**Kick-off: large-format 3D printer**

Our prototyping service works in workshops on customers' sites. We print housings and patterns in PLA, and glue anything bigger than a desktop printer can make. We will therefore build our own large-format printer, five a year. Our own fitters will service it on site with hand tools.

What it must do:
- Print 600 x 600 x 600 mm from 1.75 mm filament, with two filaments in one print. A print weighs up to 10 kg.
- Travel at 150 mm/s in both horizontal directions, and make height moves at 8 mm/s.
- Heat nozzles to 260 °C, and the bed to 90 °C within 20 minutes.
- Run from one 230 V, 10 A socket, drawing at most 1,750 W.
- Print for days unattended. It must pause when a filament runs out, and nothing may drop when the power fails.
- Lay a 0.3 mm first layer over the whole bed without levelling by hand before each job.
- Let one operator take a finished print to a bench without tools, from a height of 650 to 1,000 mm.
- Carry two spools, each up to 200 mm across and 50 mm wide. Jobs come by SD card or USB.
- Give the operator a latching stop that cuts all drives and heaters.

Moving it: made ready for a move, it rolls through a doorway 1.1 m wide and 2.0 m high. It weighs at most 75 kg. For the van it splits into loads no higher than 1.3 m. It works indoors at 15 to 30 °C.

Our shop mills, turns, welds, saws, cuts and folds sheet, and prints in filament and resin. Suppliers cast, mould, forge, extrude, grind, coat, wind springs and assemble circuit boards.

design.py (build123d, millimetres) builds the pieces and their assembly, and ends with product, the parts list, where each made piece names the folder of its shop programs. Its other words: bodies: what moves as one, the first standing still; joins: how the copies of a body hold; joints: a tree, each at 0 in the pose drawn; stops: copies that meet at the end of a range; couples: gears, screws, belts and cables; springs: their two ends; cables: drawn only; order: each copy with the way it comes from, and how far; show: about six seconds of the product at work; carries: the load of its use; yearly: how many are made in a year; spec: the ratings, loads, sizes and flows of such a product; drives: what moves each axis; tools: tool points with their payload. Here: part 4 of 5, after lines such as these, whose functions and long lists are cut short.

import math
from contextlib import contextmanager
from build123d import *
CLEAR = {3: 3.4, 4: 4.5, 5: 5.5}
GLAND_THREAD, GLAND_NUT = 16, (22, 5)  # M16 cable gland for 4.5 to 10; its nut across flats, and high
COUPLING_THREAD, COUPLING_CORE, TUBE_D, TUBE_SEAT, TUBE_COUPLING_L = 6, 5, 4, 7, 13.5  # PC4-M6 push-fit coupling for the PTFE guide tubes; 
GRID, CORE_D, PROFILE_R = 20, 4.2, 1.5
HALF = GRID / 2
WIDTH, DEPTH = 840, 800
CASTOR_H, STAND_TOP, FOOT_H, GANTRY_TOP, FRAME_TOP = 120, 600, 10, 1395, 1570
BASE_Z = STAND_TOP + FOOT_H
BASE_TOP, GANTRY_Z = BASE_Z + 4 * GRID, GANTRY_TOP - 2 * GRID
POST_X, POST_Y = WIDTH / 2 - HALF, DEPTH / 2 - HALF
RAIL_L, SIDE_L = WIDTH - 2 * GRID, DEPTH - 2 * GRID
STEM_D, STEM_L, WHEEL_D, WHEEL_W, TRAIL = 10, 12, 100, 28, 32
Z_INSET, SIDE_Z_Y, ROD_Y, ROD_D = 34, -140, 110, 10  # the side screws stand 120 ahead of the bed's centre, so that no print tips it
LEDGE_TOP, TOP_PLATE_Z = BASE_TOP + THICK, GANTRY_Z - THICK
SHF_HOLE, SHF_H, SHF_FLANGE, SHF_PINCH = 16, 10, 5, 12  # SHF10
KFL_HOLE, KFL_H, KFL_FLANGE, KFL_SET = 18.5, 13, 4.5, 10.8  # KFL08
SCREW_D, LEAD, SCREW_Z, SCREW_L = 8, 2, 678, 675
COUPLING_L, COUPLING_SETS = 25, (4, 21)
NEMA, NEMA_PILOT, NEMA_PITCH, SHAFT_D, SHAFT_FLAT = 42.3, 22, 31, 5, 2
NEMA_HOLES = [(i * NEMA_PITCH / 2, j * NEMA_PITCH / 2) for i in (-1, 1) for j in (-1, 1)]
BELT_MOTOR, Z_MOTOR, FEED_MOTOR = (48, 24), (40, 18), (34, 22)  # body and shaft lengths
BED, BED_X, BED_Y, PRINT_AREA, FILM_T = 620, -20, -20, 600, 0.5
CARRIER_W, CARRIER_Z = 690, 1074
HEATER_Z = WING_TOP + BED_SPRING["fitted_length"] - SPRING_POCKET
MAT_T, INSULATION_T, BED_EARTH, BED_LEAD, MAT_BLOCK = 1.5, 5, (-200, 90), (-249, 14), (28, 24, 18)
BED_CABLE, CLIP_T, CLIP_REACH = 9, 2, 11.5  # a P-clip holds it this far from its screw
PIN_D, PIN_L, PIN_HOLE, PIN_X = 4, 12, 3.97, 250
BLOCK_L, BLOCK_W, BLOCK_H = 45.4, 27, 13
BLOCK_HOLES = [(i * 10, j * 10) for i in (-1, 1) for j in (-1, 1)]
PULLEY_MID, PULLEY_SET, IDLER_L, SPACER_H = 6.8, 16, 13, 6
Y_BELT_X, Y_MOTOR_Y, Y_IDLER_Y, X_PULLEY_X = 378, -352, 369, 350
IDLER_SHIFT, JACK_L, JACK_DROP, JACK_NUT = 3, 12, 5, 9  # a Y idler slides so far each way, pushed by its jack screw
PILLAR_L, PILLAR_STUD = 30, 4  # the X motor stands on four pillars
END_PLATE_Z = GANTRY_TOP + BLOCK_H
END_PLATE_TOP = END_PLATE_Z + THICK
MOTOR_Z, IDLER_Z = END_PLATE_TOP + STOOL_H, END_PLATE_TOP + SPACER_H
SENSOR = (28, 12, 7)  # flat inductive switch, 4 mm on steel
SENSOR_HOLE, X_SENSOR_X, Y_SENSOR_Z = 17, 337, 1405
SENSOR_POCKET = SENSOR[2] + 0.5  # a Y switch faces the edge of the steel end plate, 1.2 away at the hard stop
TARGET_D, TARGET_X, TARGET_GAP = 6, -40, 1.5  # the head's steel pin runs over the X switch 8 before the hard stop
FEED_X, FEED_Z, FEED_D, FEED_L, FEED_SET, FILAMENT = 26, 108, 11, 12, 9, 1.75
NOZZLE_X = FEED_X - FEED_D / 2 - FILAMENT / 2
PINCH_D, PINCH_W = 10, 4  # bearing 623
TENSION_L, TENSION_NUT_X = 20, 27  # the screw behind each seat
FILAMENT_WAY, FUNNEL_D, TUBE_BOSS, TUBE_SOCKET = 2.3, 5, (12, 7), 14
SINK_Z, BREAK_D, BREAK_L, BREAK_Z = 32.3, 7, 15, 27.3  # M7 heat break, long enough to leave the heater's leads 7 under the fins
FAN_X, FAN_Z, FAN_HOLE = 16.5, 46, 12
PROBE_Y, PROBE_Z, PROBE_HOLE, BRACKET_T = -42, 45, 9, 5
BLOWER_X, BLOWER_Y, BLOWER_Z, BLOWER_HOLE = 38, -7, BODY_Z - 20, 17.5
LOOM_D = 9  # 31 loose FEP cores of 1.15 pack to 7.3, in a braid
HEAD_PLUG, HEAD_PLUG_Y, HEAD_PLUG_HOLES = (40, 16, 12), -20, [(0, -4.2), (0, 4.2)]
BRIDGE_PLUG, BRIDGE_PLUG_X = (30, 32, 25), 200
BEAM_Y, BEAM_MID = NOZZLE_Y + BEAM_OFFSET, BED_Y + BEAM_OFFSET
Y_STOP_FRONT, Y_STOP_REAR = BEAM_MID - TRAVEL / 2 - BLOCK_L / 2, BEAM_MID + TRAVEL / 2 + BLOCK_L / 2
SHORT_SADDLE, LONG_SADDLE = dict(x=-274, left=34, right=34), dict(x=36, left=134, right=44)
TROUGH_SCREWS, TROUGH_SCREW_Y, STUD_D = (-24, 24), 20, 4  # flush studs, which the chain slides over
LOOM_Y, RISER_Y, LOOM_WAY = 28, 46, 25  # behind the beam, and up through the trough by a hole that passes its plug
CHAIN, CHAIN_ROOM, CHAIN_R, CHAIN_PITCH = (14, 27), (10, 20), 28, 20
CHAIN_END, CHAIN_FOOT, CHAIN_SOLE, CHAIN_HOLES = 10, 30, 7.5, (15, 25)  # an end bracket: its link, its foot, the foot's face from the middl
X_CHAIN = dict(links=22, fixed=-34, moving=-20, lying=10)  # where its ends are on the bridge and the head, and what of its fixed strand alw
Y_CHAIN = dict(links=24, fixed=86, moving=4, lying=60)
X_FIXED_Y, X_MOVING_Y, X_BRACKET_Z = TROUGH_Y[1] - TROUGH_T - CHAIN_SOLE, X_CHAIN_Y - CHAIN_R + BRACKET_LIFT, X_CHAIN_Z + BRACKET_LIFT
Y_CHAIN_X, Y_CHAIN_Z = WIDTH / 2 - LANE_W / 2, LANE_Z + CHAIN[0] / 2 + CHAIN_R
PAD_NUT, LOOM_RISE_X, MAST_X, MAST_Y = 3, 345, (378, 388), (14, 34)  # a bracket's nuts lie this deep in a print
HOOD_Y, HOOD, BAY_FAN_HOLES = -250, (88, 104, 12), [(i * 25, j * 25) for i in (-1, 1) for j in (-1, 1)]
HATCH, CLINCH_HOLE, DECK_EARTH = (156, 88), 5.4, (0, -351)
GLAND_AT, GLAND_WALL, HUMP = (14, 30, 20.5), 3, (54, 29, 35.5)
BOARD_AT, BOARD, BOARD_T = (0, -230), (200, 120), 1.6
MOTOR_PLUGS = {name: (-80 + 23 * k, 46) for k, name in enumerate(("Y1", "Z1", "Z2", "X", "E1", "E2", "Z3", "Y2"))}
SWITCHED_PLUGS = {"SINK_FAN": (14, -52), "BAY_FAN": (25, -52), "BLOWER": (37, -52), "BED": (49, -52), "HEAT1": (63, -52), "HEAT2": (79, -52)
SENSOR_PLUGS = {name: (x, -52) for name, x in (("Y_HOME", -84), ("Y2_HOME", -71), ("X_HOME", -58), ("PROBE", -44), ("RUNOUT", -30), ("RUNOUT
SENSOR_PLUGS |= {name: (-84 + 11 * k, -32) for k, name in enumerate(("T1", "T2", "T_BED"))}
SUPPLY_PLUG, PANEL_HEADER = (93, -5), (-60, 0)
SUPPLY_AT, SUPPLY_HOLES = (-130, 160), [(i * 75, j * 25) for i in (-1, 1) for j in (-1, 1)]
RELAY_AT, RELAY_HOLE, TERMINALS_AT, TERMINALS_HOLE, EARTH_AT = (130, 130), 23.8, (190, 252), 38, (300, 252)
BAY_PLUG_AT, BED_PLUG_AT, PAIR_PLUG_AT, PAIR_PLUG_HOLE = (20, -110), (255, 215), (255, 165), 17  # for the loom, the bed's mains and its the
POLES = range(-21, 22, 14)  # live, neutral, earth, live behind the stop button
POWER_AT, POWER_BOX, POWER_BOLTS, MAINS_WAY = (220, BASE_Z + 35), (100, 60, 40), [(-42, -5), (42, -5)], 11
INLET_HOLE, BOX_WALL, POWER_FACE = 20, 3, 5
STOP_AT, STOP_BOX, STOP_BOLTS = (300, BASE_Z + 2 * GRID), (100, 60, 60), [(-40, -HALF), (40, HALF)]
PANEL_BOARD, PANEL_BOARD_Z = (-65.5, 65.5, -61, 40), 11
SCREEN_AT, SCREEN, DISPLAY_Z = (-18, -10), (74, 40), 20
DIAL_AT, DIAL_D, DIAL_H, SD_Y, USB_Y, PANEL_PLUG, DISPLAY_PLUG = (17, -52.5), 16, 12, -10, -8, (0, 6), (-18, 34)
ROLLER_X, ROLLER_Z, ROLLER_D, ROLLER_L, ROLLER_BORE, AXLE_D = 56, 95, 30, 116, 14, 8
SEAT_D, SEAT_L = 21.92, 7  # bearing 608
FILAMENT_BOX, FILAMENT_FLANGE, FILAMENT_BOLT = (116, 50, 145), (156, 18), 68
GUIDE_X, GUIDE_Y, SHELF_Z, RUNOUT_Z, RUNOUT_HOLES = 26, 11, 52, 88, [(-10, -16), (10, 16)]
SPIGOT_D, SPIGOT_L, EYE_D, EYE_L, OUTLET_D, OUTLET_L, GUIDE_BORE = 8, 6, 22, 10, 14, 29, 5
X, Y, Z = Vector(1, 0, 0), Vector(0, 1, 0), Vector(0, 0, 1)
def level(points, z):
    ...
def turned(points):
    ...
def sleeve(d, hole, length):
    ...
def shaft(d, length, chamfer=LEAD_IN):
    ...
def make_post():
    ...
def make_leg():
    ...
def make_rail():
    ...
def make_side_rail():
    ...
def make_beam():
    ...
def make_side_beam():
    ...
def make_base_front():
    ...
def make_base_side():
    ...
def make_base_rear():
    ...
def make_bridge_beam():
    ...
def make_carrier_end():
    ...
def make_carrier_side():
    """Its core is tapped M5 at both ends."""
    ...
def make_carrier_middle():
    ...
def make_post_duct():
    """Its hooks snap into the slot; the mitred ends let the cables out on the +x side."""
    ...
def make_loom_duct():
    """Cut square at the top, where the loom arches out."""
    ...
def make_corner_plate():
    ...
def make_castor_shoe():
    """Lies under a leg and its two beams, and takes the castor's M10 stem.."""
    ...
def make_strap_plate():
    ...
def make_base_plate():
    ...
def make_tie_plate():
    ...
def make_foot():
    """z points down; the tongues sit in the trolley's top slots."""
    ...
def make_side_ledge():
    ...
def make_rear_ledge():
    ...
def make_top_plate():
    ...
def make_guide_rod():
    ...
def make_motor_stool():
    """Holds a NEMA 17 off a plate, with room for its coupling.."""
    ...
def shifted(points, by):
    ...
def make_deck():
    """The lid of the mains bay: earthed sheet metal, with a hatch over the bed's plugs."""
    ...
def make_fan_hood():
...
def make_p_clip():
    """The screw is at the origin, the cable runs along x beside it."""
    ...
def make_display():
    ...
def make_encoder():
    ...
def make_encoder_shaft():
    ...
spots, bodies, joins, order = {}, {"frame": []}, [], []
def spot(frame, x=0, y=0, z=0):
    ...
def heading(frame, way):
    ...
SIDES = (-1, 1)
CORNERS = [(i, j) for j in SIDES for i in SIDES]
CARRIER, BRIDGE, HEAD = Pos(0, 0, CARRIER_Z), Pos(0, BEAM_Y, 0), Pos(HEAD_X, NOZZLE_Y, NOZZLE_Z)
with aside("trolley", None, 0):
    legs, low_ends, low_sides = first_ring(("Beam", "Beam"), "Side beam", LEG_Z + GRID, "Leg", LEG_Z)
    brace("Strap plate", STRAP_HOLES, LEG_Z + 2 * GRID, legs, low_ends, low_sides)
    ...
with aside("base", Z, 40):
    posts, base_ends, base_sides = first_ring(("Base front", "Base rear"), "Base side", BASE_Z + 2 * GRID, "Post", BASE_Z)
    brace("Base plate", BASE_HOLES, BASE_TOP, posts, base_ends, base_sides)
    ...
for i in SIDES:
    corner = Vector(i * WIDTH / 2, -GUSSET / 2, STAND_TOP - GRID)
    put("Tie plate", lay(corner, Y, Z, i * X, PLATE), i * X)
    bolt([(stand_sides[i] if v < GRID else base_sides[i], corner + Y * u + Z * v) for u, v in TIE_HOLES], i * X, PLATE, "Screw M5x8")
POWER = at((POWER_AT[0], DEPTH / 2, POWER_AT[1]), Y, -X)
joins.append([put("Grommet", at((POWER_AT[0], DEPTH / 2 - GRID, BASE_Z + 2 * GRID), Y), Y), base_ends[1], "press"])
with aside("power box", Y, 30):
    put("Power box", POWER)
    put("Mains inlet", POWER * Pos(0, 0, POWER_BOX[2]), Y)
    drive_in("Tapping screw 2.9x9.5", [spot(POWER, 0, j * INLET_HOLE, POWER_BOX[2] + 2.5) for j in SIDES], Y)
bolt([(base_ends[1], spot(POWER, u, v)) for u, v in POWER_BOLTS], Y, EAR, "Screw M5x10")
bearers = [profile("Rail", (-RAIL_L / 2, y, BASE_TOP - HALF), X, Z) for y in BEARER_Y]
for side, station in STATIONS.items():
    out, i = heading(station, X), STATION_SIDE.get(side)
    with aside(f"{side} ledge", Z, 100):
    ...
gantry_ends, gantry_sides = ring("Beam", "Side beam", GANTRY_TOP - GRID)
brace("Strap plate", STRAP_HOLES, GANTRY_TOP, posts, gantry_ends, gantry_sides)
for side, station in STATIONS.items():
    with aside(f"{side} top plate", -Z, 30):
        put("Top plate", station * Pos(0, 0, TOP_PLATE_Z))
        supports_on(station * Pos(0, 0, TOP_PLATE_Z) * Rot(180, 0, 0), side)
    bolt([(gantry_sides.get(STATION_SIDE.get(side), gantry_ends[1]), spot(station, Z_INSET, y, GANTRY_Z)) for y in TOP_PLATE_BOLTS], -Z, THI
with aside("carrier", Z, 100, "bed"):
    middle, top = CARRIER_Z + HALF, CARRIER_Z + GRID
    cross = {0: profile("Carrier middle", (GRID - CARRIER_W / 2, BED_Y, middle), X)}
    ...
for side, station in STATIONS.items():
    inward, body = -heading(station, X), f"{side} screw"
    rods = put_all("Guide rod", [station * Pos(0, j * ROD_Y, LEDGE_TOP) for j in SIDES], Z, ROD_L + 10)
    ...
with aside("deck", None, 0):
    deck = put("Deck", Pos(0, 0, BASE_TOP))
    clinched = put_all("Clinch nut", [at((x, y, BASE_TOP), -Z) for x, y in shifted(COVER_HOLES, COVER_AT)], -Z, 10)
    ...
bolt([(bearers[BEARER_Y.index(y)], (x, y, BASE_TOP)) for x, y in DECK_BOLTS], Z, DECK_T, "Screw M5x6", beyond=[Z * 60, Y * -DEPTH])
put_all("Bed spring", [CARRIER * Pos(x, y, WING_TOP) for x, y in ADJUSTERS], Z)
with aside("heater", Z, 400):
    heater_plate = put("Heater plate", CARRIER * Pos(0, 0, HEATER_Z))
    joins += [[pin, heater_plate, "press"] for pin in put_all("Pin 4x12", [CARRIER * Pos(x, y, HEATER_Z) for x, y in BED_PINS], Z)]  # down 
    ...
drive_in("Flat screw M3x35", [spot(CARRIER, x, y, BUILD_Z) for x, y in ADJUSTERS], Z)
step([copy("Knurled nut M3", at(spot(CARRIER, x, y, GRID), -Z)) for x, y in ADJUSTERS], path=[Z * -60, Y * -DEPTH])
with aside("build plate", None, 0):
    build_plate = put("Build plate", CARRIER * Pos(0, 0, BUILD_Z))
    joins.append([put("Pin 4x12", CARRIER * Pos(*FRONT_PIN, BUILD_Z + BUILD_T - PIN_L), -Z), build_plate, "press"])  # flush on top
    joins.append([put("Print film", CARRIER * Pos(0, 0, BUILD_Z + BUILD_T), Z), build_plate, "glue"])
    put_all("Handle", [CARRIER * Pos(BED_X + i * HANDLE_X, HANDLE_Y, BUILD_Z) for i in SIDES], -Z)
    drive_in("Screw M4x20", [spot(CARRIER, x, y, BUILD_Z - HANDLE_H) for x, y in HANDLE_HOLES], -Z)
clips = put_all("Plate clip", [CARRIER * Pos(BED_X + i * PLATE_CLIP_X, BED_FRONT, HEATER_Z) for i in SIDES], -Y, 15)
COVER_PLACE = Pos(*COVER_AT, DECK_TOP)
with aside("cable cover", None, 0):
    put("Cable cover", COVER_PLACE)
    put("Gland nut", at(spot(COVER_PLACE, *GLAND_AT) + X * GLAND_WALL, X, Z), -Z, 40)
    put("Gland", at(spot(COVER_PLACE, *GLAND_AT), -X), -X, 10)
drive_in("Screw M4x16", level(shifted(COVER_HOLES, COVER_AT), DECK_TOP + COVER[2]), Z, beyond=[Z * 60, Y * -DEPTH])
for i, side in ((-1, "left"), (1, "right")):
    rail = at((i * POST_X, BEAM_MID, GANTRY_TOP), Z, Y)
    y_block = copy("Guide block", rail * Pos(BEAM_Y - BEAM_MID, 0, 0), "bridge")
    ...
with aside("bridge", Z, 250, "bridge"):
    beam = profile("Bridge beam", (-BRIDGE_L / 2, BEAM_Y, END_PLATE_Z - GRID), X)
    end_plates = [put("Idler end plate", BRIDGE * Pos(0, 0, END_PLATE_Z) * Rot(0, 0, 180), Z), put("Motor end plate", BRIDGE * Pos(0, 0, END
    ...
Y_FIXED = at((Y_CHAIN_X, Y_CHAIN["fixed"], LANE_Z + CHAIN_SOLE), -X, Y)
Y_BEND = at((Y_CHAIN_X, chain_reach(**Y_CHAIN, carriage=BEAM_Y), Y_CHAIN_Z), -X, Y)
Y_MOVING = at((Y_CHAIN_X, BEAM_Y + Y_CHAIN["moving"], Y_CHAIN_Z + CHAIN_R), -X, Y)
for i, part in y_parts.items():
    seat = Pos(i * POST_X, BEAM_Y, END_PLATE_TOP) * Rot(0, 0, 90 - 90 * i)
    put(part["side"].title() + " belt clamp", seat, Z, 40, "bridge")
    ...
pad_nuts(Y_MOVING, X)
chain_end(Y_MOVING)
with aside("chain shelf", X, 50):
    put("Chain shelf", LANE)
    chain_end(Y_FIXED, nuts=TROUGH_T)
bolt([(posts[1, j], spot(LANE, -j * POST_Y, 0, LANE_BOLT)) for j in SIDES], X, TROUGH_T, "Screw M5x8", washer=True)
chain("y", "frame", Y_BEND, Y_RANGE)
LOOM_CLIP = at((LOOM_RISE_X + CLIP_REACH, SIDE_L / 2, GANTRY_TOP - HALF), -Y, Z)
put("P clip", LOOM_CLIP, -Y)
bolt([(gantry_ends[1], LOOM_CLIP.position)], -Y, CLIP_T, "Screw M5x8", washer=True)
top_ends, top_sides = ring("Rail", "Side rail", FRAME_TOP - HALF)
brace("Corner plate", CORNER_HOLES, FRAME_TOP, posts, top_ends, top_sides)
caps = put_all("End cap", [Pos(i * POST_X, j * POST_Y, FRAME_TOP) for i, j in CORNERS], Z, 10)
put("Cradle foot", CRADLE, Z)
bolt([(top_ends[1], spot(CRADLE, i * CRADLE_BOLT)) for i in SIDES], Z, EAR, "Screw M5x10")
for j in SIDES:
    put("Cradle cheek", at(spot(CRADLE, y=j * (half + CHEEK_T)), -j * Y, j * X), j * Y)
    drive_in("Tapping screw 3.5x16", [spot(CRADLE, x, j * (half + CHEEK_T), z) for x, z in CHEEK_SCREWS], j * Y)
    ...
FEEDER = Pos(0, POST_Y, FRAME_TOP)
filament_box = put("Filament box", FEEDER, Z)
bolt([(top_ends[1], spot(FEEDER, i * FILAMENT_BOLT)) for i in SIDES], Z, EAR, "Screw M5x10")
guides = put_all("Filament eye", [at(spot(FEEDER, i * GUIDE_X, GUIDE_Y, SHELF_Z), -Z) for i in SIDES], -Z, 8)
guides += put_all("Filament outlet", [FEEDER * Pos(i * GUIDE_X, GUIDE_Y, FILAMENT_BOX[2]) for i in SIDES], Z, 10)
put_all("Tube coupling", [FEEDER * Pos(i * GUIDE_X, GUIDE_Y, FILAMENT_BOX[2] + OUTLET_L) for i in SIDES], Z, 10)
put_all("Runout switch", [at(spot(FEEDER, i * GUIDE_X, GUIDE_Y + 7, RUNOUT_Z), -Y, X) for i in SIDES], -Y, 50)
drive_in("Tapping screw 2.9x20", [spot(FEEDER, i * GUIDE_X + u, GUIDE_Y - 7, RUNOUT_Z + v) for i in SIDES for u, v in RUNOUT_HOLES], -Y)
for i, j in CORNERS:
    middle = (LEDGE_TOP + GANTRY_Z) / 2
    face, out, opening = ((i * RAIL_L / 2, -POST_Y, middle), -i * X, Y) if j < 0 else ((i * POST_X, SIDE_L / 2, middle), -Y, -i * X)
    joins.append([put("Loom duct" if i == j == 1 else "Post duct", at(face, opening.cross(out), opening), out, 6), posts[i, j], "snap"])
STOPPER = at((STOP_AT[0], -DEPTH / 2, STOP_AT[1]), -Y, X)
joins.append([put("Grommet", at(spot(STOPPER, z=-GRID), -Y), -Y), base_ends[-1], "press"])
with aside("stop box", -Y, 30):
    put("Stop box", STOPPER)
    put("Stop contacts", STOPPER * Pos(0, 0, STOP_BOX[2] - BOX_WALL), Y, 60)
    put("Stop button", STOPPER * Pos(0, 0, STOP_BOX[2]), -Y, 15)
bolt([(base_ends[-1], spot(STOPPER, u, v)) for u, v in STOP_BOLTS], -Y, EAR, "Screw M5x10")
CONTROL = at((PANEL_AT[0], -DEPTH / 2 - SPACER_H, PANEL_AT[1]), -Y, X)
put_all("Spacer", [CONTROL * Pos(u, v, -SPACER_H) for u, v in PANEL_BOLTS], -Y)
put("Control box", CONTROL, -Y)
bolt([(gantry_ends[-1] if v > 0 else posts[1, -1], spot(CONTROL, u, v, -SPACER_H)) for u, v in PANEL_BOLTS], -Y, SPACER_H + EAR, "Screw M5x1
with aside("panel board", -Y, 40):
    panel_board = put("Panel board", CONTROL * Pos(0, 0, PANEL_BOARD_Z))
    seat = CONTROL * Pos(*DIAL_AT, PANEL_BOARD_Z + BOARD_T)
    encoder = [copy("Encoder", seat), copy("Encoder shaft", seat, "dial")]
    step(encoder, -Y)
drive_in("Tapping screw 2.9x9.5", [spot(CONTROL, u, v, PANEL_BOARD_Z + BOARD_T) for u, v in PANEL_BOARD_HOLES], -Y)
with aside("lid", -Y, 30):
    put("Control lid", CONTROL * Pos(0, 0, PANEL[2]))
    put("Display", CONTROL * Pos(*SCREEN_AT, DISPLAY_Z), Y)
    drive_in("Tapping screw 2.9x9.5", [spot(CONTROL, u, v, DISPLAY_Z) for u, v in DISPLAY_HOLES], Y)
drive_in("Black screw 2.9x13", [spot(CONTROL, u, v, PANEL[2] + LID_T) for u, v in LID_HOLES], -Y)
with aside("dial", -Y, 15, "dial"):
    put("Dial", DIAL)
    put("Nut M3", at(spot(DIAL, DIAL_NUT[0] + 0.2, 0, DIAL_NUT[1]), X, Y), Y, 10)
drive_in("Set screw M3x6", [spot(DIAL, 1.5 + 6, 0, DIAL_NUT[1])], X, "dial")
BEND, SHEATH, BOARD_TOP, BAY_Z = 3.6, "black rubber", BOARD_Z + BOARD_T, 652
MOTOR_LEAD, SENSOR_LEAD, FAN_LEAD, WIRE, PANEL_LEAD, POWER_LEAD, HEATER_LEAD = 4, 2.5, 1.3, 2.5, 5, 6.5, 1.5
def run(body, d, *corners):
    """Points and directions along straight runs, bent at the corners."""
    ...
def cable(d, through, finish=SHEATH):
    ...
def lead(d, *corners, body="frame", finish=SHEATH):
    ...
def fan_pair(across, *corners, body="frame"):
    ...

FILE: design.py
def plug(name, z=BAY_Z):
    """Up from a socket of the main board."""
    place = {**MOTOR_PLUGS, **SWITCHED_PLUGS, **SENSOR_PLUGS, "PANEL": PANEL_HEADER, "SUPPLY": SUPPLY_PLUG}[name]
    return level(shifted([place], BOARD_AT), BOARD_TOP) + level(shifted([place], BOARD_AT), z)


def socket(face, size, out):
    """Straight into a stepper's socket."""
    return [spot(face, 0, NEMA / 2 + 5 + gap, 4.5 - size[0]) for gap in (out, 0)]


def pole(k, y=0, z=0):
    return Vector(*TERMINALS_AT, BASE_Z) + (POLES[k], y, z)


def strip(place, x=0, y=0, z=0):
    return Vector(*place, BASE_Z) + (x, y, z)


def front_duct(x, y, z):
    """Through the ledge's notch into a front duct.."""
    return [(x, y + 14, z), (x, y + 14, LEDGE_TOP), (x, y, LEDGE_TOP + 30)]


LIVE, NEUTRAL, EARTH = "brown rubber", "blue rubber", "green rubber"
for k, (finish, start, (u, v)) in enumerate(((LIVE, (7, 4), (1.5, 5)), (NEUTRAL, (-1, 10), (-0.8, 6.4)), (EARTH, (-5, 0), (-0.8, 3.6)))):
    lead(WIRE, *[spot(POWER, *p) for p in ((*start, POWER_BOX[2] - 22), (*start, 14), (u, v, 4), (u, v, -50))], pole(k, 35, 9), pole(k, 11, 9), finish=finish)
x, low = STOP_AT[0], BASE_Z + 9
lead(POWER_LEAD, pole(3, -11, 9), pole(3, -150, 9), (x, -150, low), (x, -250, low), spot(STOPPER, z=-55), spot(STOPPER, z=STOP_BOX[2] - BOX_WALL - 40))
TRAY_TAG, DECK_TAG = Vector(*EARTH_AT, BASE_Z + 0.8) + X * 12, Vector(*DECK_EARTH, BASE_TOP - 0.8) + X * 12
lead(WIRE, pole(2, 5.5, 17), pole(2, 5.5, 34), TRAY_TAG + Z * 33, TRAY_TAG, finish=EARTH)
lead(WIRE, pole(2, -11, 9), pole(2, -160, 9), (150, -120, BASE_Z + 9), (130, DECK_TAG.Y, BASE_Z + 9), (DECK_TAG.X, DECK_TAG.Y, BASE_Z + 9), DECK_TAG, finish=EARTH)
SUPPLY_END = strip(SUPPLY_AT, 105, 0, 13)
lead(POWER_LEAD, pole(1, -11, 9), pole(1, -62, 13), SUPPLY_END + Y * 28)
lead(WIRE, *[strip(SUPPLY_AT, 98.5, y, z) for y, z in ((19, 20), (19, 36), (-9.5, 36), (-9.5, 20))], finish=EARTH)
RELAY_POSTS = {(i, j): strip(RELAY_AT, i * 14, j * 21, 25.5) for i, j in CORNERS}
lead(WIRE, pole(3, -5.5, 17), pole(3, -5.5, 48), RELAY_POSTS[-1, 1] + Z * 22.5, RELAY_POSTS[-1, 1], finish=LIVE)
for finish, start, x, z in ((LIVE, RELAY_POSTS[1, 1], -28, 37), (NEUTRAL, pole(1, -5.5, 17), -14, 34), (EARTH, pole(2, -5.5, 17), 0, 40)):
    lead(WIRE, start, (start.X, start.Y, BASE_Z + z), strip(BED_PLUG_AT, x, 0, z), strip(BED_PLUG_AT, x, 0, 15), finish=finish)

# Bay
lead(POWER_LEAD, SUPPLY_END - Y * 28, SUPPLY_END + (70, -28, 0), (SUPPLY_PLUG[0], -60, BAY_Z - 8), *plug("SUPPLY", BAY_Z - 8)[::-1], finish="red rubber")
lead(SENSOR_LEAD, *plug("BED", BAY_Z + 8), (RELAY_AT[0] - 14, RELAY_AT[1] - 21, BAY_Z + 8), RELAY_POSTS[-1, -1])
lead(SENSOR_LEAD, *plug("T_BED", BAY_Z + 14), strip(PAIR_PLUG_AT, -4, 0, BAY_Z + 14 - BASE_Z), strip(PAIR_PLUG_AT, -4, 0, 15))
fan_pair(X, *plug("BAY_FAN", BASE_TOP - 25), (15, HOOD_Y - 50, BASE_TOP - 25), (15, HOOD_Y - 50, BASE_TOP - 5), (15, HOOD_Y - 30, BASE_TOP - 5))
for name, face, via in zip(("Z1", "Z3", "Z2"), spots["Z motor"], ((-300, SIDE_Z_Y + 55), (300, SIDE_Z_Y - 85), (56, 300))):
    lead(MOTOR_LEAD, *plug(name, BAY_Z - 6), (*via, BAY_Z - 6), *socket(face, Z_MOTOR, 30))

# Bed cable: a retractile PUR cable of 3 x 1 mm2 and the screened pair, from its plug through the hatch and the gland to a clip behind the carrier's middle bar.
# Its coil, 32 across and 200 long when closed, is stretched to 240 with the bed down and 580 with it up: it is never slack, and crosses under no bar.
GLAND, clip = spot(COVER_PLACE, *GLAND_AT), spot(BED_CLIP, 0, *CLIP_LOOP)
riser, end = GLAND.X + 8 + BEND * BED_CABLE, spot(CARRIER, *BED_LEAD, HEATER_Z - MAT_T) + Z * (clip.Z - CARRIER_Z - HEATER_Z + MAT_T)
low, high = GLAND - X * 43, clip + X * 28
slope = Vector(high.X - low.X, high.Y - low.Y).normalized() * 22 + Z * 4
cable(BED_CABLE, run("frame", BED_CABLE, (riser, GLAND.Y, BASE_Z + 15), (riser, GLAND.Y, GLAND.Z), low, low + slope)
      + run("bed", BED_CABLE, high - slope, high, clip - X * 16, end + (MAT_BLOCK[0] / 2 + 9, -6, 0), end + (MAT_BLOCK[0] / 2, -6, 0)))
lead(SENSOR_LEAD, GLAND + (8, 0, -6.2), GLAND + (20, 0, -6.2), GLAND + (20, 0, -35), strip(PAIR_PLUG_AT, 4, 0, 40), strip(PAIR_PLUG_AT, 4, 0, 15))
end, tag = end + Y * MAT_BLOCK[1] / 2, spot(CARRIER, BED_EARTH[0] + 12, BED_EARTH[1], HEATER_Z - 0.8)
lead(WIRE, end - X * 6, end + (-6, 30, 0), (tag.X, tag.Y, end.Z), tag, body="bed", finish=EARTH)
tag = spot(CARRIER_EARTH, 12, 0, 0.8)
lead(WIRE, end + X * 6, end + (6, 14, 0), tag + Y * 50, tag, body="bed", finish=EARTH)

for i, face, motor_plug, home_plug in zip(SIDES, spots["Belt motor"], ("Y1", "Y2"), ("Y_HOME", "Y2_HOME")):
    x, y, top = i * (RAIL_L / 2 - 3.5), -POST_Y - 0.2, socket(face, BELT_MOTOR, 15)
    lead(MOTOR_LEAD, *plug(motor_plug), *front_duct(x, y, BAY_Z), (x, y, GANTRY_Z - 20), (x - 2 * i, y + 20, GANTRY_Z + 4), (x - 4 * i, top[0].Y, GANTRY_Z + GRID),
         (x - 4 * i, top[0].Y, MOTOR_Z - 12), (top[0].X, top[0].Y, MOTOR_Z + 12), *top)
    x, y, switch_y = x - 4.5 * i, y - 1.3, Y_STOP_FRONT - SENSOR_POCKET + SENSOR[2] / 2
    lead(SENSOR_LEAD, *plug(home_plug, BAY_Z + 5), *front_duct(x, y, BAY_Z + 5), (x, y, GANTRY_Z - 14), (x - 2 * i, y + 20, GANTRY_Z + 5), (x - 4 * i, switch_y - 7, GANTRY_Z + 28),
         (x - 4 * i, switch_y - 7, MOTOR_Z + 8), (i * POST_X, switch_y, MOTOR_Z + 8), (i * POST_X, switch_y, Y_SENSOR_Z + SENSOR[0]))
x, y, header = RAIL_L / 2 - 10.4, 5 - POST_Y, spot(CONTROL, *PANEL_PLUG, PANEL_BOARD_Z)
lead(PANEL_LEAD, *plug("PANEL", BAY_Z + 9), *front_duct(x, y, BAY_Z + 9), (x, y, GANTRY_Z - 7), (header.X, y, header.Z), header, finish="grey rubber")
u, v = DISPLAY_PLUG
lead(1, *[spot(CONTROL, u, *p) for p in ((v, PANEL_BOARD_Z + BOARD_T), (v, 27), (v - 13, 27), (v - 13, DISPLAY_Z + BOARD_T))], finish="grey rubber")

# Run-out switches: up the left rear duct, and on behind the post and the top rail.
for i, name in zip(SIDES, ("RUNOUT", "RUNOUT2")):
    y, back, z, end = SIDE_L / 2 - 7 + 2 * i, DEPTH / 2 + 9, GANTRY_Z - GRID + 2 * i, spot(FEEDER, i * GUIDE_X, GUIDE_Y + 7, RUNOUT_Z)
    lead(SENSOR_LEAD, *plug(name, BAY_Z + 3 * i), (-394, 0, BAY_Z + 3 * i), (-394, y, BAY_Z + 3 * i), (-394, y, LEDGE_TOP + 4), (-406, y, LEDGE_TOP + 30), (-406, y, z), (-385, y, z), (-385, back, z),
         (2 * i - POST_X, back, z + 25), (2 * i - POST_X, back, FRAME_TOP - HALF - 2 * i), (end.X - 30, back, FRAME_TOP - HALF - 2 * i),
         (end.X, back + 11, FRAME_TOP - HALF - 2 * i), (end.X, back + 11, end.Z), end)


def round_bend(body, bend):
    """The loom's way through a chain's bend, from the fixed strand to the moving one."""
    frames = [bend * Rot(0, 0, angle) for angle in range(0, 181, 30)]
    return [[body, spot(frame, y=CHAIN_R), -heading(frame, X)] for frame in frames]


# Loom: up the right rear duct, past its clip to the shelf, through the Y chain, behind the bridge's beam into the trough, through the X chain to the head.
y, rise, behind, low = spot(LOOM_CLIP, 0, *CLIP_LOOP).Y, LONG_SADDLE["x"], BEAM_Y + LOOM_Y, END_PLATE_Z - GRID
start, shelf, top = strip(BAY_PLUG_AT, 0, 11, 8), Y_FIXED.position.Z, Y_MOVING.position
inlet, outlet, end = BRIDGE_PLUG_X + BRIDGE_PLUG[0] / 2, BRIDGE_PLUG_X - BRIDGE_PLUG[0] / 2, spot(HEAD_SOCKET, HEAD_PLUG[0] / 2, 0, HEAD_PLUG[2] / 2)
cable(LOOM_D, run("frame", LOOM_D, start, start + Y * 45, start + (230, 80, 14), (393.5, 100, BAY_Z), (393.5, y, BAY_Z), (393.5, y, LEDGE_TOP + 5), (POST_X - 1, y, LEDGE_TOP + 34),
                  (POST_X - 1, y, GANTRY_Z - 7), (LOOM_RISE_X, y, GANTRY_Z - 7), (LOOM_RISE_X, y, shelf), (Y_CHAIN_X, y, shelf), Y_FIXED.position)
      + round_bend("y chain", Y_BEND)
      + run("bridge", LOOM_D, top, top + Y * 38, (340, top.Y + 38, top.Z), (340, behind, low), (inlet, behind, low)))
cable(LOOM_D, run("bridge", LOOM_D, (outlet, behind, low), (outlet - 30, behind, low), (rise, BEAM_Y + RISER_Y, low), (rise, BEAM_Y + RISER_Y, X_BRACKET_Z), spot(X_FIXED, CHAIN_END + 8), X_FIXED.position)
      + round_bend("x chain", X_BEND)
      + run("head", LOOM_D, X_MOVING.position, (end.X + 33, X_MOVING.position.Y, X_BRACKET_Z), end + X * 33, end))
for body, bend, sizes, ends in (("x chain", X_BEND, X_CHAIN, (("bridge", X_FIXED), ("head", X_MOVING))), ("y chain", Y_BEND, Y_CHAIN, (("frame", Y_FIXED), ("bridge", Y_MOVING)))):
    for (other, bracket), j, length in zip(ends, (1, -1), (sizes["lying"], CHAIN_END)):
        for k in SIDES:
            way, side = heading(bend, X), heading(bend, Z) * k * (CHAIN[1] - CHAIN[0]) / 2
            cable(CHAIN[0], [[body, spot(bend, length, j * CHAIN_R) + side, way], [other, bracket.position + side, way]], "black plastic")

# Guide tubes, PTFE 4 x 2.5 and 1200 long: the feeders pull the filament through them, so no move of the head pulls on the spool
for i in SIDES:
    outlet_end, head_end = spot(FEEDER, i * GUIDE_X, GUIDE_Y, FILAMENT_BOX[2] + OUTLET_L), spot(HEAD, i * NOZZLE_X, 0, TUBE_BOSS_Z)
    cable(TUBE_D, [["frame", outlet_end - Z * TUBE_SEAT, Z], ["frame", outlet_end + Z * TUBE_COUPLING_L, Z], ["frame", outlet_end + (0, -20, 170), Vector(0, -1, 3).normalized()],
                   ["head", head_end + (0, 20, 420), Vector(0, -1, -7).normalized()], ["head", head_end + Z * TUBE_COUPLING_L, -Z], ["head", head_end - Z * TUBE_SOCKET, -Z]], "white plastic")
for k, name in enumerate(("X_HOME", "T1", "PROBE", "T2", "X", "SINK_FAN", "E1", "BLOWER", "E2", "HEAT1", "HEAT2")):
    lead(MOTOR_LEAD if name in MOTOR_PLUGS else SENSOR_LEAD, *plug(name, BAY_Z + 3), *[(start.X - 25 + 5 * k, BAY_PLUG_AT[1], z) for z in (BAY_Z + 3, BASE_Z + 15)])
top = socket(spots["Belt motor"][2], BELT_MOTOR, 16)
lead(MOTOR_LEAD, (inlet, behind + 4, low + 10), (inlet + 20, behind + 8, low + 10), (top[0].X, behind + 8, low + 10), (top[0].X, top[0].Y + 8, top[0].Z - 30), *top, body="bridge")
tail = Vector(-X_SENSOR_X - SENSOR[0], BEAM_Y - X_SENSOR_Y, END_PLATE_TOP + 4)
lead(SENSOR_LEAD, (outlet, behind - 8, low - 3), (-322, behind - 8, low - 3), (-322, behind - 11, tail.Z), (tail.X - 11, behind - 11, tail.Z), tail - X * 11, tail, body="bridge")


def head_lead(x, y, *corners):
    """From the head's connector down between the feed motors.."""
    first = spot(HEAD_SOCKET, x, -HEAD_PLUG[1] / 2, -y / 2 - 10)
    return [first, first - Z * 8, *[spot(HEAD, *p) for p in ((x, y, FEED_Z + 20), (x, y, FEED_Z - 28), *corners)]]


for i, face in zip(SIDES, spots["Feed motor"]):
    lead(3, *[spot(HEAD_SOCKET, 8 * i, 0, HEAD_PLUG[2] + gap) for gap in (0, 12)], *socket(face, FEED_MOTOR, 15), body="head")
    nozzle, (y, z), sill = i * NOZZLE_X, CARTRIDGE, FAN_Z - 20.5
    for j in SIDES:
        corners = head_lead(3 * i, -32, (3 * i, -32, sill), (3 * i, -8, sill), (3 * i, y, z + 5.4), (nozzle, y, z + 5.4), (nozzle, y, z))
        lead(HEATER_LEAD, *[corner + Vector(i, -1, 0) * j * HEATER_LEAD / 2 for corner in corners], body="head", finish="red rubber")
    lead(HEATER_LEAD, *head_lead(i, -34.5, (i, -34.5, 18), (nozzle, -16, 12), (nozzle, HOT_BLOCK[2], 12)), body="head", finish="white rubber")
    fan_pair(Y, *head_lead(3 * i, -22, (i * FAN_X, -22, FEED_Z - 28), (i * FAN_X, -22, FAN_Z + 15)), body="head")
    fan_pair(Y, *head_lead(3 * i, -26, (i * (BLOWER_X + 5), -25, FEED_Z - 27), (i * (BLOWER_X + 5), -25, BLOWER_Z + 20)), body="head")
lead(SENSOR_LEAD, *head_lead(0, PROBE_Y, (0, PROBE_Y, PROBE_Z)), body="head")


def copies(piece, part):
    return [place * part for place in spots[piece]]


if __name__ == "__main__":
    assembly = Compound(children=[
        *copies("Beam", make_beam()),  # Beam
        *copies("Leg", make_leg()),  # Leg
        *copies("Side beam", make_side_beam()),  # Side beam
        *copies("Strap plate", make_strap_plate()),  # Strap plate
        *copies("Corner plate", make_corner_plate()),  # Corner plate
        *copies("Rail", make_rail()),  # Rail
        *copies("Side rail", make_side_rail()),  # Side rail
        *copies("Castor shoe", make_castor_shoe()),  # Castor shoe
        *copies("Base front", make_base_front()),  # Base front
        *copies("Post", make_post()),  # Post
        *copies("Base side", make_base_side()),  # Base side
        *copies("Base rear", make_base_rear()),  # Base rear
        *copies("Base plate", make_base_plate()),  # Base plate
        *copies("Foot", make_foot()),  # Foot
        *copies("Tray", make_tray()),  # Tray
        *copies("Main board", make_main_board()),  # Main board
        *copies("Tie plate", make_tie_plate()),  # Tie plate
        *copies("Power box", make_power_box()),  # Power box
        *copies("Motor stool", make_motor_stool()),  # Motor stool
        *copies("Side ledge", make_side_ledge()),  # Side ledge
        *copies("Rear ledge", make_rear_ledge()),  # Rear ledge
        *copies("Top plate", make_top_plate()),  # Top plate
        *copies("Carrier middle", make_carrier_middle()),  # Carrier middle
        *copies("Carrier side", make_carrier_side()),  # Carrier side
        *copies("Carrier end", make_carrier_end()),  # Carrier end
        *copies("Side wing", make_side_wing()),  # Side wing
        *copies("Rear wing", make_rear_wing()),  # Rear wing
        *copies("Guide rod", make_guide_rod()),  # Guide rod
        *copies("Deck", make_deck()),  # Deck
        *copies("Fan hood", make_fan_hood()),  # Fan hood
        *copies("Deck knob", make_deck_knob()),  # Deck knob
        *copies("Cable cover", make_cable_cover()),  # Cable cover
        *copies("Bed spring", make_bed_spring()),  # Bed spring
        *copies("Heater plate", make_heater_plate()),  # Heater plate
        *copies("Build plate", make_build_plate()),  # Build plate
        *copies("Handle", make_handle()),  # Handle
        *copies("Left motor mount", make_left_motor_mount()),  # Left motor mount
        *copies("Left idler mount", make_left_idler_mount()),  # Left idler mount

        *copies("Right motor mount", make_right_motor_mount()),  # Right motor mount
        *copies("Right idler mount", make_right_idler_mount()),  # Right idler mount
        *copies("Bridge beam", make_bridge_beam()),  # Bridge beam
        *copies("Idler end plate", make_idler_end_plate()),  # Idler end plate
        *copies("Motor end plate", make_motor_end_plate()),  # Motor end plate
        *copies("Spacer", make_spacer()),  # Spacer
        *copies("Head plate", make_head_plate()),  # Head plate
        *copies("Extruder body", make_extruder_body()),  # Extruder body
        *copies("Pivot sleeve", make_pivot_sleeve()),  # Pivot sleeve
        *copies("Pinch lever", make_pinch_lever()),  # Pinch lever
        *copies("Feed spring", make_feed_spring()),  # Feed spring
        *copies("Spring seat", make_spring_seat()),  # Spring seat
        *copies("Feed wheel", make_feed_wheel()),  # Feed wheel
        *copies("Hot end cap", make_hot_end_cap()),  # Hot end cap
        *copies("Probe bracket", make_probe_bracket()),  # Probe bracket
        *copies("Loom holder", make_loom_holder()),  # Loom holder
        *copies("X belt clamp", make_x_belt_clamp()),  # X belt clamp
        *copies("X belt jaw", make_x_belt_jaw()),  # X belt jaw
        *copies("Trough post", make_trough_post()),  # Trough post
        *copies("Short saddle", make_short_saddle()),  # Short saddle
        *copies("Long saddle", make_long_saddle()),  # Long saddle
        *copies("Trough", make_trough()),  # Trough
        *copies("Left belt clamp", make_left_belt_clamp()),  # Left belt clamp
        *copies("Y belt jaw", make_y_belt_jaw()),  # Y belt jaw
        *copies("Right belt clamp", make_right_belt_clamp()),  # Right belt clamp
        *copies("Chain shelf", make_chain_shelf()),  # Chain shelf
        *copies("Cradle foot", make_cradle_foot()),  # Cradle foot
        *copies("Cradle cheek", make_cradle_cheek()),  # Cradle cheek
        *copies("Spool roller", make_spool_roller()),  # Spool roller
        *copies("Roller axle", make_roller_axle()),  # Roller axle
        *copies("Filament box", make_filament_box()),  # Filament box
        *copies("Filament eye", make_filament_eye()),  # Filament eye
        *copies("Filament outlet", make_filament_outlet()),  # Filament outlet
        *copies("Post duct", make_post_duct()),  # Post duct
        *copies("Loom duct", make_loom_duct()),  # Loom duct
        *copies("Stop box", make_stop_box()),  # Stop box
        *copies("Control box", make_control_box()),  # Control box
        *copies("Panel board", make_panel_board()),  # Panel board
        *copies("Control lid", make_control_lid()),  # Control lid
        *copies("Dial", make_dial()),  # Dial
        *copies("Slot nut M5", slot_nut(5)),  # Slot nut M5
        *copies("Castor head", make_castor_head()),  # Castor head
        *copies("Castor fork", make_castor_fork()),  # Castor fork
        *copies("Castor wheel", make_castor_wheel()),  # Castor wheel
        *copies("Power supply", make_power_supply()),  # Power supply
        *copies("Bed relay", make_relay()),  # Bed relay
        *copies("Mains terminals", make_terminals()),  # Mains terminals
        *copies("Bay connector", flanged_connector(TERMINALS_HOLE)),  # Bay connector
        *copies("Bed connector", flanged_connector(TERMINALS_HOLE)),  # Bed connector
        *copies("Thermistor connector", flanged_connector(PAIR_PLUG_HOLE)),  # Thermistor connector
        *copies("Earth tag", make_earth_tag()),  # Earth tag
        *copies("Toothed washer M4", sleeve(8, 4.3, 0.5)),  # Toothed washer M4
        *copies("Earthing nut M5", slot_nut(5)),  # Earthing nut M5
        *copies("Earthing nut M4", slot_nut(4)),  # Earthing nut M4
        *copies("Grommet", make_grommet()),  # Grommet
        *copies("Mains inlet", make_inlet()),  # Mains inlet
        *copies("Stop contacts", make_stop_contacts()),  # Stop contacts
        *copies("Stop button", make_stop_button()),  # Stop button
        *copies("Z motor", stepper(Z_MOTOR)),  # Z motor
        *copies("Z motor shaft", stepper_shaft(Z_MOTOR)),  # Z motor shaft
        *copies("Coupling", make_coupling()),  # Coupling
        *copies("Rod support", make_rod_support()),  # Rod support
        *copies("Flange bearing", make_flange_bearing()),  # Flange bearing
        *copies("Bearing ring", make_bearing_ring()),  # Bearing ring
        *copies("Edge grommet", make_edge_grommet()),  # Edge grommet
        *copies("Ball bushing", make_bushing()),  # Ball bushing
        *copies("Lead nut", make_lead_nut()),  # Lead nut
        *copies("P clip", make_p_clip()),  # P clip
        *copies("Lead screw", shaft(SCREW_D, SCREW_L)),  # Lead screw
        *copies("Bay fan", axial_fan(60, 50, 4.3)),  # Bay fan
        *copies("Gland nut", hex_nut(GLAND_THREAD, *GLAND_NUT)),  # Gland nut
        *copies("Toothed washer M3", sleeve(6, 3.2, 0.5)),  # Toothed washer M3
        *copies("Heater mat", make_heater_mat()),  # Heater mat
        *copies("Insulation", bed_layer(PRINT_AREA, INSULATION_T, {**MAT_HOLES, 40: [BED_LEAD]})),  # Insulation
        *copies("Print film", bed_layer(PRINT_AREA, FILM_T, {})),  # Print film
        *copies("Plate clip", make_plate_clip()),  # Plate clip
        *copies("Guide block", make_guide_block()),  # Guide block
        *copies("Guide rail", make_guide_rail()),  # Guide rail
        *copies("Slot nut M3", slot_nut(3)),  # Slot nut M3
        *copies("Belt motor", stepper(BELT_MOTOR)),  # Belt motor
        *copies("Belt motor shaft", stepper_shaft(BELT_MOTOR)),  # Belt motor shaft
        *copies("Pulley", make_pulley()),  # Pulley
        *copies("Motor pillar", make_motor_pillar()),  # Motor pillar
        *copies("Home switch", make_home_switch()),  # Home switch
        *copies("Idler sleeve", sleeve(8, 5.05, IDLER_L)),  # Idler sleeve
        *copies("Idler wheel", make_idler_wheel()),  # Idler wheel
        *copies("Feed motor", stepper(FEED_MOTOR)),  # Feed motor
        *copies("Feed motor shaft", stepper_shaft(FEED_MOTOR)),  # Feed motor shaft
        *copies("Heat sink", make_heat_sink()),  # Heat sink
        *copies("Heat break", make_heat_break()),  # Heat break
        *copies("Hot end", make_hot_end()),  # Hot end
        *copies("Sock", make_sock()),  # Sock
        *copies("Sink fan", axial_fan(30, 2 * FAN_HOLE, 3.2)),  # Sink fan
        *copies("Blower", make_blower()),  # Blower
        *copies("Probe", make_probe()),  # Probe
        *copies("Filament", rod(FILAMENT, 100)),  # Filament
        *copies("Tube coupling", make_tube_coupling()),  # Tube coupling
        *copies("Head connector", connector(HEAD_PLUG, {3.2: HEAD_PLUG_HOLES})),  # Head connector
        *copies("X belt", belt(2 * X_PULLEY_X)),  # X belt
        *copies("Bridge connector", connector(BRIDGE_PLUG, {CLEAR[5]: [(0, HALF)]})),  # Bridge connector
        *copies("Trough grommet", make_trough_grommet()),  # Trough grommet
        *copies("Chain bracket", make_chain_bracket()),  # Chain bracket
        *copies("X chain", chain_bend(**X_CHAIN)),  # X chain
        *copies("Y chain", chain_bend(**Y_CHAIN)),  # Y chain
        *copies("Y belt", belt(Y_IDLER_Y - Y_MOTOR_Y)),  # Y belt
        *copies("End cap", make_end_cap()),  # End cap
        *copies("Runout switch", make_runout_switch()),  # Runout switch
        *copies("Encoder", make_encoder()),  # Encoder
        *copies("Encoder shaft", make_encoder_shaft()),  # Encoder shaft
        *copies("Display", make_display()),  # Display
        *copies("Black screw 2.9x13", tapping_screw(2.9, 13)),  # Black screw 2.9x13
        *copies("Cap screw M3x10", cap_screw(3, 10)),  # Cap screw M3x10
        *copies("Cap screw M3x12", cap_screw(3, 12)),  # Cap screw M3x12
        *copies("Cap screw M3x25", cap_screw(3, 25)),  # Cap screw M3x25
        *copies("Cap screw M3x40", cap_screw(3, 40)),  # Cap screw M3x40
        *copies("Cap screw M3x8", cap_screw(3, 8)),  # Cap screw M3x8
        *copies("Cap screw M4x6", cap_screw(4, 6)),  # Cap screw M4x6
        *copies("Clinch nut", turned([(2, -0.9), (CLINCH_HOLE / 2, -0.9), (CLINCH_HOLE / 2, 0), (3.95, 0), (3.95, 2), (2, 2)])),  # Clinch nut
        *copies("Flat screw M3x10", flat_screw(3, 10)),  # Flat screw M3x10
        *copies("Flat screw M3x16", flat_screw(3, 16)),  # Flat screw M3x16
        *copies("Flat screw M3x35", flat_screw(3, 35)),  # Flat screw M3x35
        *copies("Gland", make_gland()),  # Gland
        *copies("Knurled nut M3", turned([(1.5, 0), (3, 0), (3, 3.9), (6, 3.9), (6, 6.9), (1.5, 6.9)])),  # Knurled nut M3
        *copies("Lock nut M5", hex_nut(5, 8, 6.2)),  # Lock nut M5
        *copies("Nut M3", hex_nut(3, 5.5, 2.4)),  # Nut M3
        *copies("Nut M4", hex_nut(4, 7, 3.2)),  # Nut M4
        *copies("Pin 3x20", shaft(3, 20, 0.3)),  # Pin 3x20
        *copies("Pin 4x12", shaft(PIN_D, PIN_L, 0.4)),  # Pin 4x12
        *copies("Pin 6x16", shaft(TARGET_D, 16, 0.6)),  # Pin 6x16
        *copies("Pinch inner ring", sleeve(5.2, 3, PINCH_W)),  # Pinch inner ring
        *copies("Pinch roller", sleeve(PINCH_D, 5.3, PINCH_W)),  # Pinch roller
        *copies("Roller inner ring", sleeve(12.5, AXLE_D, SEAT_L)),  # Roller inner ring
        *copies("Roller outer ring", sleeve(22, 12.6, SEAT_L)),  # Roller outer ring
        *copies("Screw M3x12", button_screw(3, 12)),  # Screw M3x12
        *copies("Screw M3x6", button_screw(3, 6)),  # Screw M3x6
        *copies("Screw M3x8", button_screw(3, 8)),  # Screw M3x8
        *copies("Screw M4x10", button_screw(4, 10)),  # Screw M4x10
        *copies("Screw M4x16", button_screw(4, 16)),  # Screw M4x16
        *copies("Screw M4x20", button_screw(4, 20)),  # Screw M4x20
        *copies("Screw M4x6", button_screw(4, 6)),  # Screw M4x6
        *copies("Screw M4x8", button_screw(4, 8)),  # Screw M4x8
        *copies("Screw M5x10", button_screw(5, 10)),  # Screw M5x10
        *copies("Screw M5x12", button_screw(5, 12)),  # Screw M5x12
        *copies("Screw M5x16", button_screw(5, 16)),  # Screw M5x16
        *copies("Screw M5x18", button_screw(5, 18)),  # Screw M5x18
        *copies("Screw M5x30", button_screw(5, 30)),  # Screw M5x30
        *copies("Screw M5x45", button_screw(5, 45)),  # Screw M5x45
        *copies("Screw M5x6", button_screw(5, 6)),  # Screw M5x6
        *copies("Screw M5x8", button_screw(5, 8)),  # Screw M5x8
        *copies("Set screw M3x10", set_screw(10)),  # Set screw M3x10
        *copies("Set screw M3x12", set_screw(JACK_L)),  # Set screw M3x12
        *copies("Set screw M3x20", set_screw(TENSION_L)),  # Set screw M3x20
        *copies("Set screw M3x3", set_screw(3)),  # Set screw M3x3
        *copies("Set screw M3x4", set_screw(4)),  # Set screw M3x4
        *copies("Set screw M3x6", set_screw(6)),  # Set screw M3x6
        *copies("Standoff", sleeve(4.2, 3, 8)),  # Standoff
        *copies("Stud", rod(STUD_D, 16)),  # Stud
        *copies("Tapping screw 2.2x13", tapping_screw(2.2, 13)),  # Tapping screw 2.2x13
        *copies("Tapping screw 2.9x13", tapping_screw(2.9, 13)),  # Tapping screw 2.9x13
        *copies("Tapping screw 2.9x16", tapping_screw(2.9, 16)),  # Tapping screw 2.9x16
        *copies("Tapping screw 2.9x19", tapping_screw(2.9, 19)),  # Tapping screw 2.9x19
        *copies("Tapping screw 2.9x20", tapping_screw(2.9, 20)),  # Tapping screw 2.9x20
        *copies("Tapping screw 2.9x9.5", tapping_screw(2.9, 9.5)),  # Tapping screw 2.9x9.5
        *copies("Tapping screw 3.5x13", tapping_screw(3.5, 13)),  # Tapping screw 3.5x13
        *copies("Tapping screw 3.5x16", tapping_screw(3.5, 16)),  # Tapping screw 3.5x16
        *copies("Tapping screw 3.5x19", tapping_screw(3.5, 19)),  # Tapping screw 3.5x19
        *copies("Washer M3", sleeve(7, 3.2, 0.5)),  # Washer M3
        *copies("Washer M5", sleeve(10, 5.3, 1)),  # Washer M5
    ])

SILVER, RED, BLUE, NAVY, BLACK = "aluminium", "#a81c14 paint", "#0a3cb4 plastic", "#0c1f5c plastic", "black plastic"
PROFILE, PLATE_ALLOY = "aluminium 6063-T6", "aluminium 6061-T6"


def made(material, finish, *names):
    return {name: {"folder": name.lower().replace(" ", "_"), "material": material, "finish": finish} for name in names}


def bought(name, finish, material, grams, threads=(), **words):
    return {"bought": name, "finish": finish, "material": material, "grams": grams, **({"threads": list(threads)} if threads else {}), **words}


def thread(d, pitch, start, end, male=False):
    return {"male": male, "d": d, "pitch": pitch, "from": start, "to": end}


def tapped(d, pitch, points, top, bottom):
    return [thread(d, pitch, (x, y, top), (x, y, bottom)) for x, y in points]


def stepper_unit(kind, name, finish, grams):
    return {f"{kind} motor": bought(name, finish, "steel C45", grams - 10, tapped(3, 0.5, NEMA_HOLES, 0, -5.5)), f"{kind} motor shaft": bought(name, "steel", "steel C45", 10)}


STANDARDS = {"Screw ": "ISO7380 ", "Cap screw ": "ISO4762 ", "Flat screw ": "ISO10642 ", "Set screw ": "ISO4026 ", "Tapping screw ": "TAPPING ", "Nut ": "ISO4032 ",
             "Lock nut ": "ISO7040 ", "Knurled nut ": "DIN466 ", "Washer ": "ISO7089 ", "Pin ": "ISO2338 "}
CASTOR, GUIDE, IDLER = "swivel castor 100 mm with total brake, stem M10 x 12, 70 kg", "MGN12H linear guide, rail 654 mm", "GT2 idler, 20 teeth, ball bearing, bore 5"
DRAG_CHAIN = "drag chain 10 x 20, R28, snap-open"
KFL, STOP, ENCODER = "KFL08 flange ball bearing", "emergency stop switch 22 mm, latching, 2 NC, 250 V 10 A", "EC11 rotary encoder with detents and push switch"

pieces = {
    **made(PROFILE, SILVER, "Post", "Leg", "Rail", "Side rail", "Beam", "Side beam", "Base front", "Base rear", "Base side", "Bridge beam", "Carrier end", "Carrier side", "Carrier middle"),
    **made(PLATE_ALLOY, RED, "Corner plate", "Strap plate", "Base plate", "Tie plate", "Head plate"),
    **made(PLATE_ALLOY, SILVER, "Side ledge", "Rear ledge", "Top plate", "Side wing", "Rear wing", "Heater plate", "Build plate",
           "Castor shoe", "Trough post", "Spacer", "Deck knob"),
    **made("mild steel S235", "zinc steel", "Motor end plate", "Idler end plate"),
    **made("aluminium 5052-H32", SILVER, "Tray"),
    **made("aluminium 5052-H32", "black paint", "Trough", "Chain shelf"),
    **made("aluminium 5052-H32", "#060607 paint", "Deck"),
    **made("ABS", BLUE, "Motor stool", "Left motor mount", "Right motor mount"),
    **made("PETG", BLUE, "Left idler mount", "Right idler mount", "Left belt clamp", "Right belt clamp", "Y belt jaw", "Short saddle", "Long saddle",
           "Control box", "Control lid", "Cradle foot", "Cradle cheek", "Filament box"),
    **made("PETG", "#1560d8 plastic", "Fan hood", "Dial"),
    **made("ABS V0", NAVY, "Cable cover"),
    **made("PETG", "#c9c4bc plastic", "Foot"),
    **made("PETG", BLACK, "Loom holder"),
    **made("ABS V0", BLUE, "Power box"),
    **made("ABS V0", "#e6b80c plastic", "Stop box"),
    **made("ABS", "#b81a1e plastic", "Extruder body", "Hot end cap", "Probe bracket", "Pinch lever", "X belt clamp", "X belt jaw"),
    **made("PVC", BLUE, "Post duct", "Loom duct"),
    **made("phenolic laminate", BLACK, "Handle"),
    **made("hardened shaft steel", "chrome", "Guide rod"),
    **made("stainless steel 303", "steel", "Roller axle", "Feed wheel"),
    **made("brass C360", "brass", "Pivot sleeve", "Spring seat"),
    **made("acetal (POM)", "white plastic", "Spool roller", "Filament eye"),
    **made("acetal (POM)", BLACK, "Filament outlet"),
    **made("spring steel", "steel", "Bed spring", "Feed spring"),
    **made("FR4", "green plastic", "Main board", "Panel board"),
    **{name: {"bought": standard + name[len(start):]} for name in spots for start, standard in STANDARDS.items() if name.startswith(start)},
    "Black screw 2.9x13": {"bought": "TAPPING 2.9x13", "finish": "blackened steel"},
    "Screw M4x8": {"bought": "ISO7380 M4x8", "finish": "zinc steel"},
    "Screw M5x8": {"bought": "ISO7380 M5x8", "finish": "zinc steel"},
    "Standoff": {"bought": "STANDOFF M3x8"},
    "Clinch nut": {"bought": "CLINCH M4"},
    "Stud": {"bought": "STUD M4x16"},
    "Gland": {"bought": "GLAND M16", "finish": BLACK},
    "Pinch inner ring": {"bought": "BEARING 623"},
    "Pinch roller": {"bought": "BEARING 623"},
    "Roller inner ring": {"bought": "BEARING 608"},
    "Roller outer ring": {"bought": "BEARING 608"},
    "Slot nut M5": bought("roll-in T-slot nut M5 with spring ball, slot 6", "zinc steel", "mild steel S235", 2.3, tapped(5, 0.8, [(0, 0)], -0.5, -5.2)),
    "Earthing nut M5": bought("serrated earthing T-slot nut M5 with spring ball, slot 6", "zinc steel", "mild steel S235", 2.3, tapped(5, 0.8, [(0, 0)], -0.5, -5.2)),
    "Earthing nut M4": bought("serrated earthing T-slot nut M4 with spring ball, slot 6", "zinc steel", "mild steel S235", 2.5, tapped(4, 0.7, [(0, 0)], -0.5, -5.2)),
    "Slot nut M3": bought("roll-in T-slot nut M3 with spring ball, slot 6", "zinc steel", "mild steel S235", 2.7, tapped(3, 0.5, [(0, 0)], -0.5, -5.2)),
    "End cap": bought("profile end cap 20 x 20", BLACK, "PA6", 1.2),
    "Castor head": bought(CASTOR, "zinc steel", "mild steel S235", 90, [thread(STEM_D, 1.5, (0, 0, 0), (0, 0, STEM_L), True)]),
    "Castor fork": bought(CASTOR, "zinc steel", "mild steel S235", 260),
    "Castor wheel": bought(CASTOR, "#3a3836 plastic", "PA6", 170),
    **stepper_unit("Belt", "stepper motor NEMA 17 x 48, 1.8 deg, 1.7 A, 0.55 N m", "#2c2c2e paint", 390),
    **stepper_unit("Z", "stepper motor NEMA 17 x 40, 1.8 deg, 1.5 A, 0.42 N m", "#2c2c2e paint", 290),
    **stepper_unit("Feed", "stepper motor NEMA 17 x 34, 1.8 deg, 1.3 A, 0.28 N m", SILVER, 220),
    "Pulley": bought("GT2 pulley, 20 teeth, bore 5, for 9 mm belt", SILVER, PLATE_ALLOY, 7, [thread(3, 0.5, (8, 0, PULLEY_SET), (SHAFT_D / 2, 0, PULLEY_SET))]),
    "Motor pillar": bought("hex standoff M3 x 30, male and female", "brass", "brass C360", 6.4,
                           [thread(3, 0.5, (0, 0, 0), (0, 0, -PILLAR_STUD), True), *tapped(3, 0.5, [(0, 0)], PILLAR_L, PILLAR_L - 8)]),
    "Idler sleeve": bought(IDLER, "steel", "bearing steel 100Cr6", 3),
    "Idler wheel": bought(IDLER, SILVER, PLATE_ALLOY, 5),
    "X belt": bought("GT2 timing belt 9 mm, glass cords, cut to 1440", "black rubber", "rubber", 20),
    "Y belt": bought("GT2 timing belt 9 mm, glass cords, cut to 1482", "black rubber", "rubber", 21),
    "Guide rail": bought(GUIDE, "steel", "bearing steel 100Cr6", 425),
    "Guide block": bought(GUIDE, "steel", "bearing steel 100Cr6", 54, tapped(3, 0.5, BLOCK_HOLES, BLOCK_H, BLOCK_H - 4.5)),
    "Rod support": bought("SHF10 shaft support", SILVER, "aluminium A380", 13, [thread(3, 0.5, (-SHF_PINCH, -0.5, SHF_H / 2), (-SHF_PINCH, -5, SHF_H / 2))]),
    "Flange bearing": bought(KFL, "#55565a paint", "zinc", 24),
    "Bearing ring": bought(KFL, "blackened steel", "bearing steel 100Cr6", 7, [thread(3, 0.5, (-7.2, 0, KFL_SET), (-SCREW_D / 2, 0, KFL_SET))]),
    "Coupling": bought("beam coupling 5 to 8, 19 x 25", SILVER, PLATE_ALLOY, 15, [thread(3, 0.5, (9.5, 0, z), (d / 2, 0, z)) for z, d in zip(COUPLING_SETS, (SHAFT_D, SCREW_D))]),
    "Ball bushing": bought("LMH10UU flanged linear ball bushing", "steel", "bearing steel 100Cr6", 52),
    "Lead screw": bought("lead screw Tr8x2, 675 long", "blackened steel", "steel C45", 215, [thread(SCREW_D, LEAD, (0, 0, 0), (0, 0, SCREW_L), True)]),
    "Lead nut": bought("flange nut Tr8x2", "brass", "brass C360", 12, tapped(SCREW_D, LEAD, [(0, 0)], 1.5, -13.5)),
    "Heater mat": bought("silicone heater mat 230 V 1400 W, self-adhesive, with 100k thermistor, 115 C thermal fuse and retractile cable", "#b5482a plastic", "silicone", 700),
    "Insulation": bought("self-adhesive foil-faced bed insulation, 5 mm", SILVER, "felt", 150),
    "Print film": bought("self-adhesive PEI print sheet 600 x 600 x 0.5", "#d2ac58 plastic", "PC", 230),
    "Plate clip": bought("stainless bed clip, 20 wide, for 12 to 14 mm, 20 N", "steel", "stainless spring steel 301", 2, flexible=True),
    "Hot end": bought("heater block with 0.6 nozzle, cartridge 24 V 40 W and 100k thermistor", SILVER, PLATE_ALLOY, 22, tapped(6, 1, [(0, 0)], 25, 20)),

    "Heat break": bought("stainless throat M6 to M7 for 1.75 mm filament", "steel", "stainless steel 304", 5,
                         [thread(6, 1, (0, 0, 25), (0, 0, 20), True), thread(BREAK_D, 1, (0, 0, BREAK_Z), (0, 0, SINK_Z + BREAK_L), True)]),
    "Sock": bought("insulating silicone sock, 300 C", "black rubber", "silicone", 3),
    "Edge grommet": bought("adhesive-lined grommet strip for 5 mm plate", BLACK, "PA6", 0.4),
    "Bay connector": bought("keyed connector, plug and socket, 32 poles, 5 A", BLACK, "PA6", 25),
    "Bed connector": bought("keyed touch-proof mains connector, plug and socket, 3 poles, 250 V 16 A", BLACK, "PA6", 25),
    "Thermistor connector": bought("keyed connector, plug and socket, 2 poles", "white plastic", "PA6", 6),
    "X chain": bought(f"{DRAG_CHAIN}, {X_CHAIN['links']} links", BLACK, "PA6-GF30", 62),
    "Y chain": bought(f"{DRAG_CHAIN}, {Y_CHAIN['links']} links", BLACK, "PA6-GF30", 67),
    "Chain bracket": bought("end bracket with tie comb for a drag chain 10 x 20", BLACK, "PA6-GF30", 3),
    "Tube coupling": bought("push-fit coupling PC4-M6 for 4 mm tube", "#26262a plastic", "brass C360", 5, [thread(COUPLING_THREAD, 1, (0, 0, 0), (0, 0, -5), True)]),
    "Bridge connector": bought("keyed distribution connector, 32 poles, 5 A", BLACK, "PA6", 20),
    "Head connector": bought("keyed connector, plug and socket, 24 poles, 3 A", BLACK, "PA6", 6),
    "Heat sink": bought("finned groove-mount sink for 1.75 mm filament", SILVER, PLATE_ALLOY, 20, tapped(BREAK_D, 1, [(0, 0)], SINK_Z, SINK_Z + BREAK_L)),
    "Gland nut": bought("lock nut M16 x 1.5 for a cable gland", BLACK, "PA6", 1.2, tapped(GLAND_THREAD, 1.5, [(0, 0)], 0, GLAND_NUT[1])),
    "Filament": bought("PLA filament 1.75 mm", "white plastic", "PLA", 0.5, prop=True),
    "Sink fan": bought("fan 30 x 10, 24 V 1.2 W", BLACK, "PBT-GF30", 8),
    "Bay fan": bought("fan 60 x 10, 24 V 2 W", BLACK, "PBT-GF30", 28),
    "Blower": bought("blower 40 x 10, 24 V 2 W", BLACK, "PBT-GF30", 12),
    "Probe": bought("touch probe for bed levelling, 5 V 0.3 A", "white plastic", "PC", 10),
    "Home switch": bought("flat inductive proximity switch, 4 mm, 24 V, NPN", BLACK, "PBT-GF30", 12),
    "Runout switch": bought("filament run-out switch 1.75 mm, 5 V", BLACK, "ABS", 18),
    "Power supply": bought("enclosed power supply 230 V to 24 V 14.6 A 350 W", SILVER, "aluminium 5052-H32", 760, tapped(4, 0.7, SUPPLY_HOLES, 0, 5.5)),
    "Bed relay": bought("solid-state relay 3 to 32 V in, 230 V 25 A out", BLACK, "PBT-GF30", 110),
    "Mains terminals": bought("covered terminal strip, 4 poles, 400 V 20 A", BLACK, "PA6", 40),
    "Earth tag": bought("ring terminal for earth wires", "zinc steel", "copper", 1),
    "Mains inlet": bought("IEC C14 inlet with double-pole switch and 10 A fuse, 250 V", BLACK, "PA6", 35),
    "Stop button": bought(STOP, "red plastic", "PA6", 25, [thread(22, 1, (0, 0, -1), (0, 0, -12), True)]),
    "Stop contacts": bought(STOP, BLACK, "PA6", 35, tapped(22, 1, [(0, 0)], 0, -11)),
    "Grommet": bought("nylon cable bushing 11 x 20", BLACK, "PA6", 1),
    "Trough grommet": bought("nylon cable bushing 25 x 5", BLACK, "PA6", 0.8),
    "P clip": bought("lined P-clip for 9 mm cable, M5", "zinc steel", "mild steel S235", 4),
    "Toothed washer M3": bought("toothed lock washer DIN 6798 A 3.2", "zinc steel", "spring steel", 0.06),
    "Toothed washer M4": bought("toothed lock washer DIN 6798 A 4.3", "zinc steel", "spring steel", 0.12),
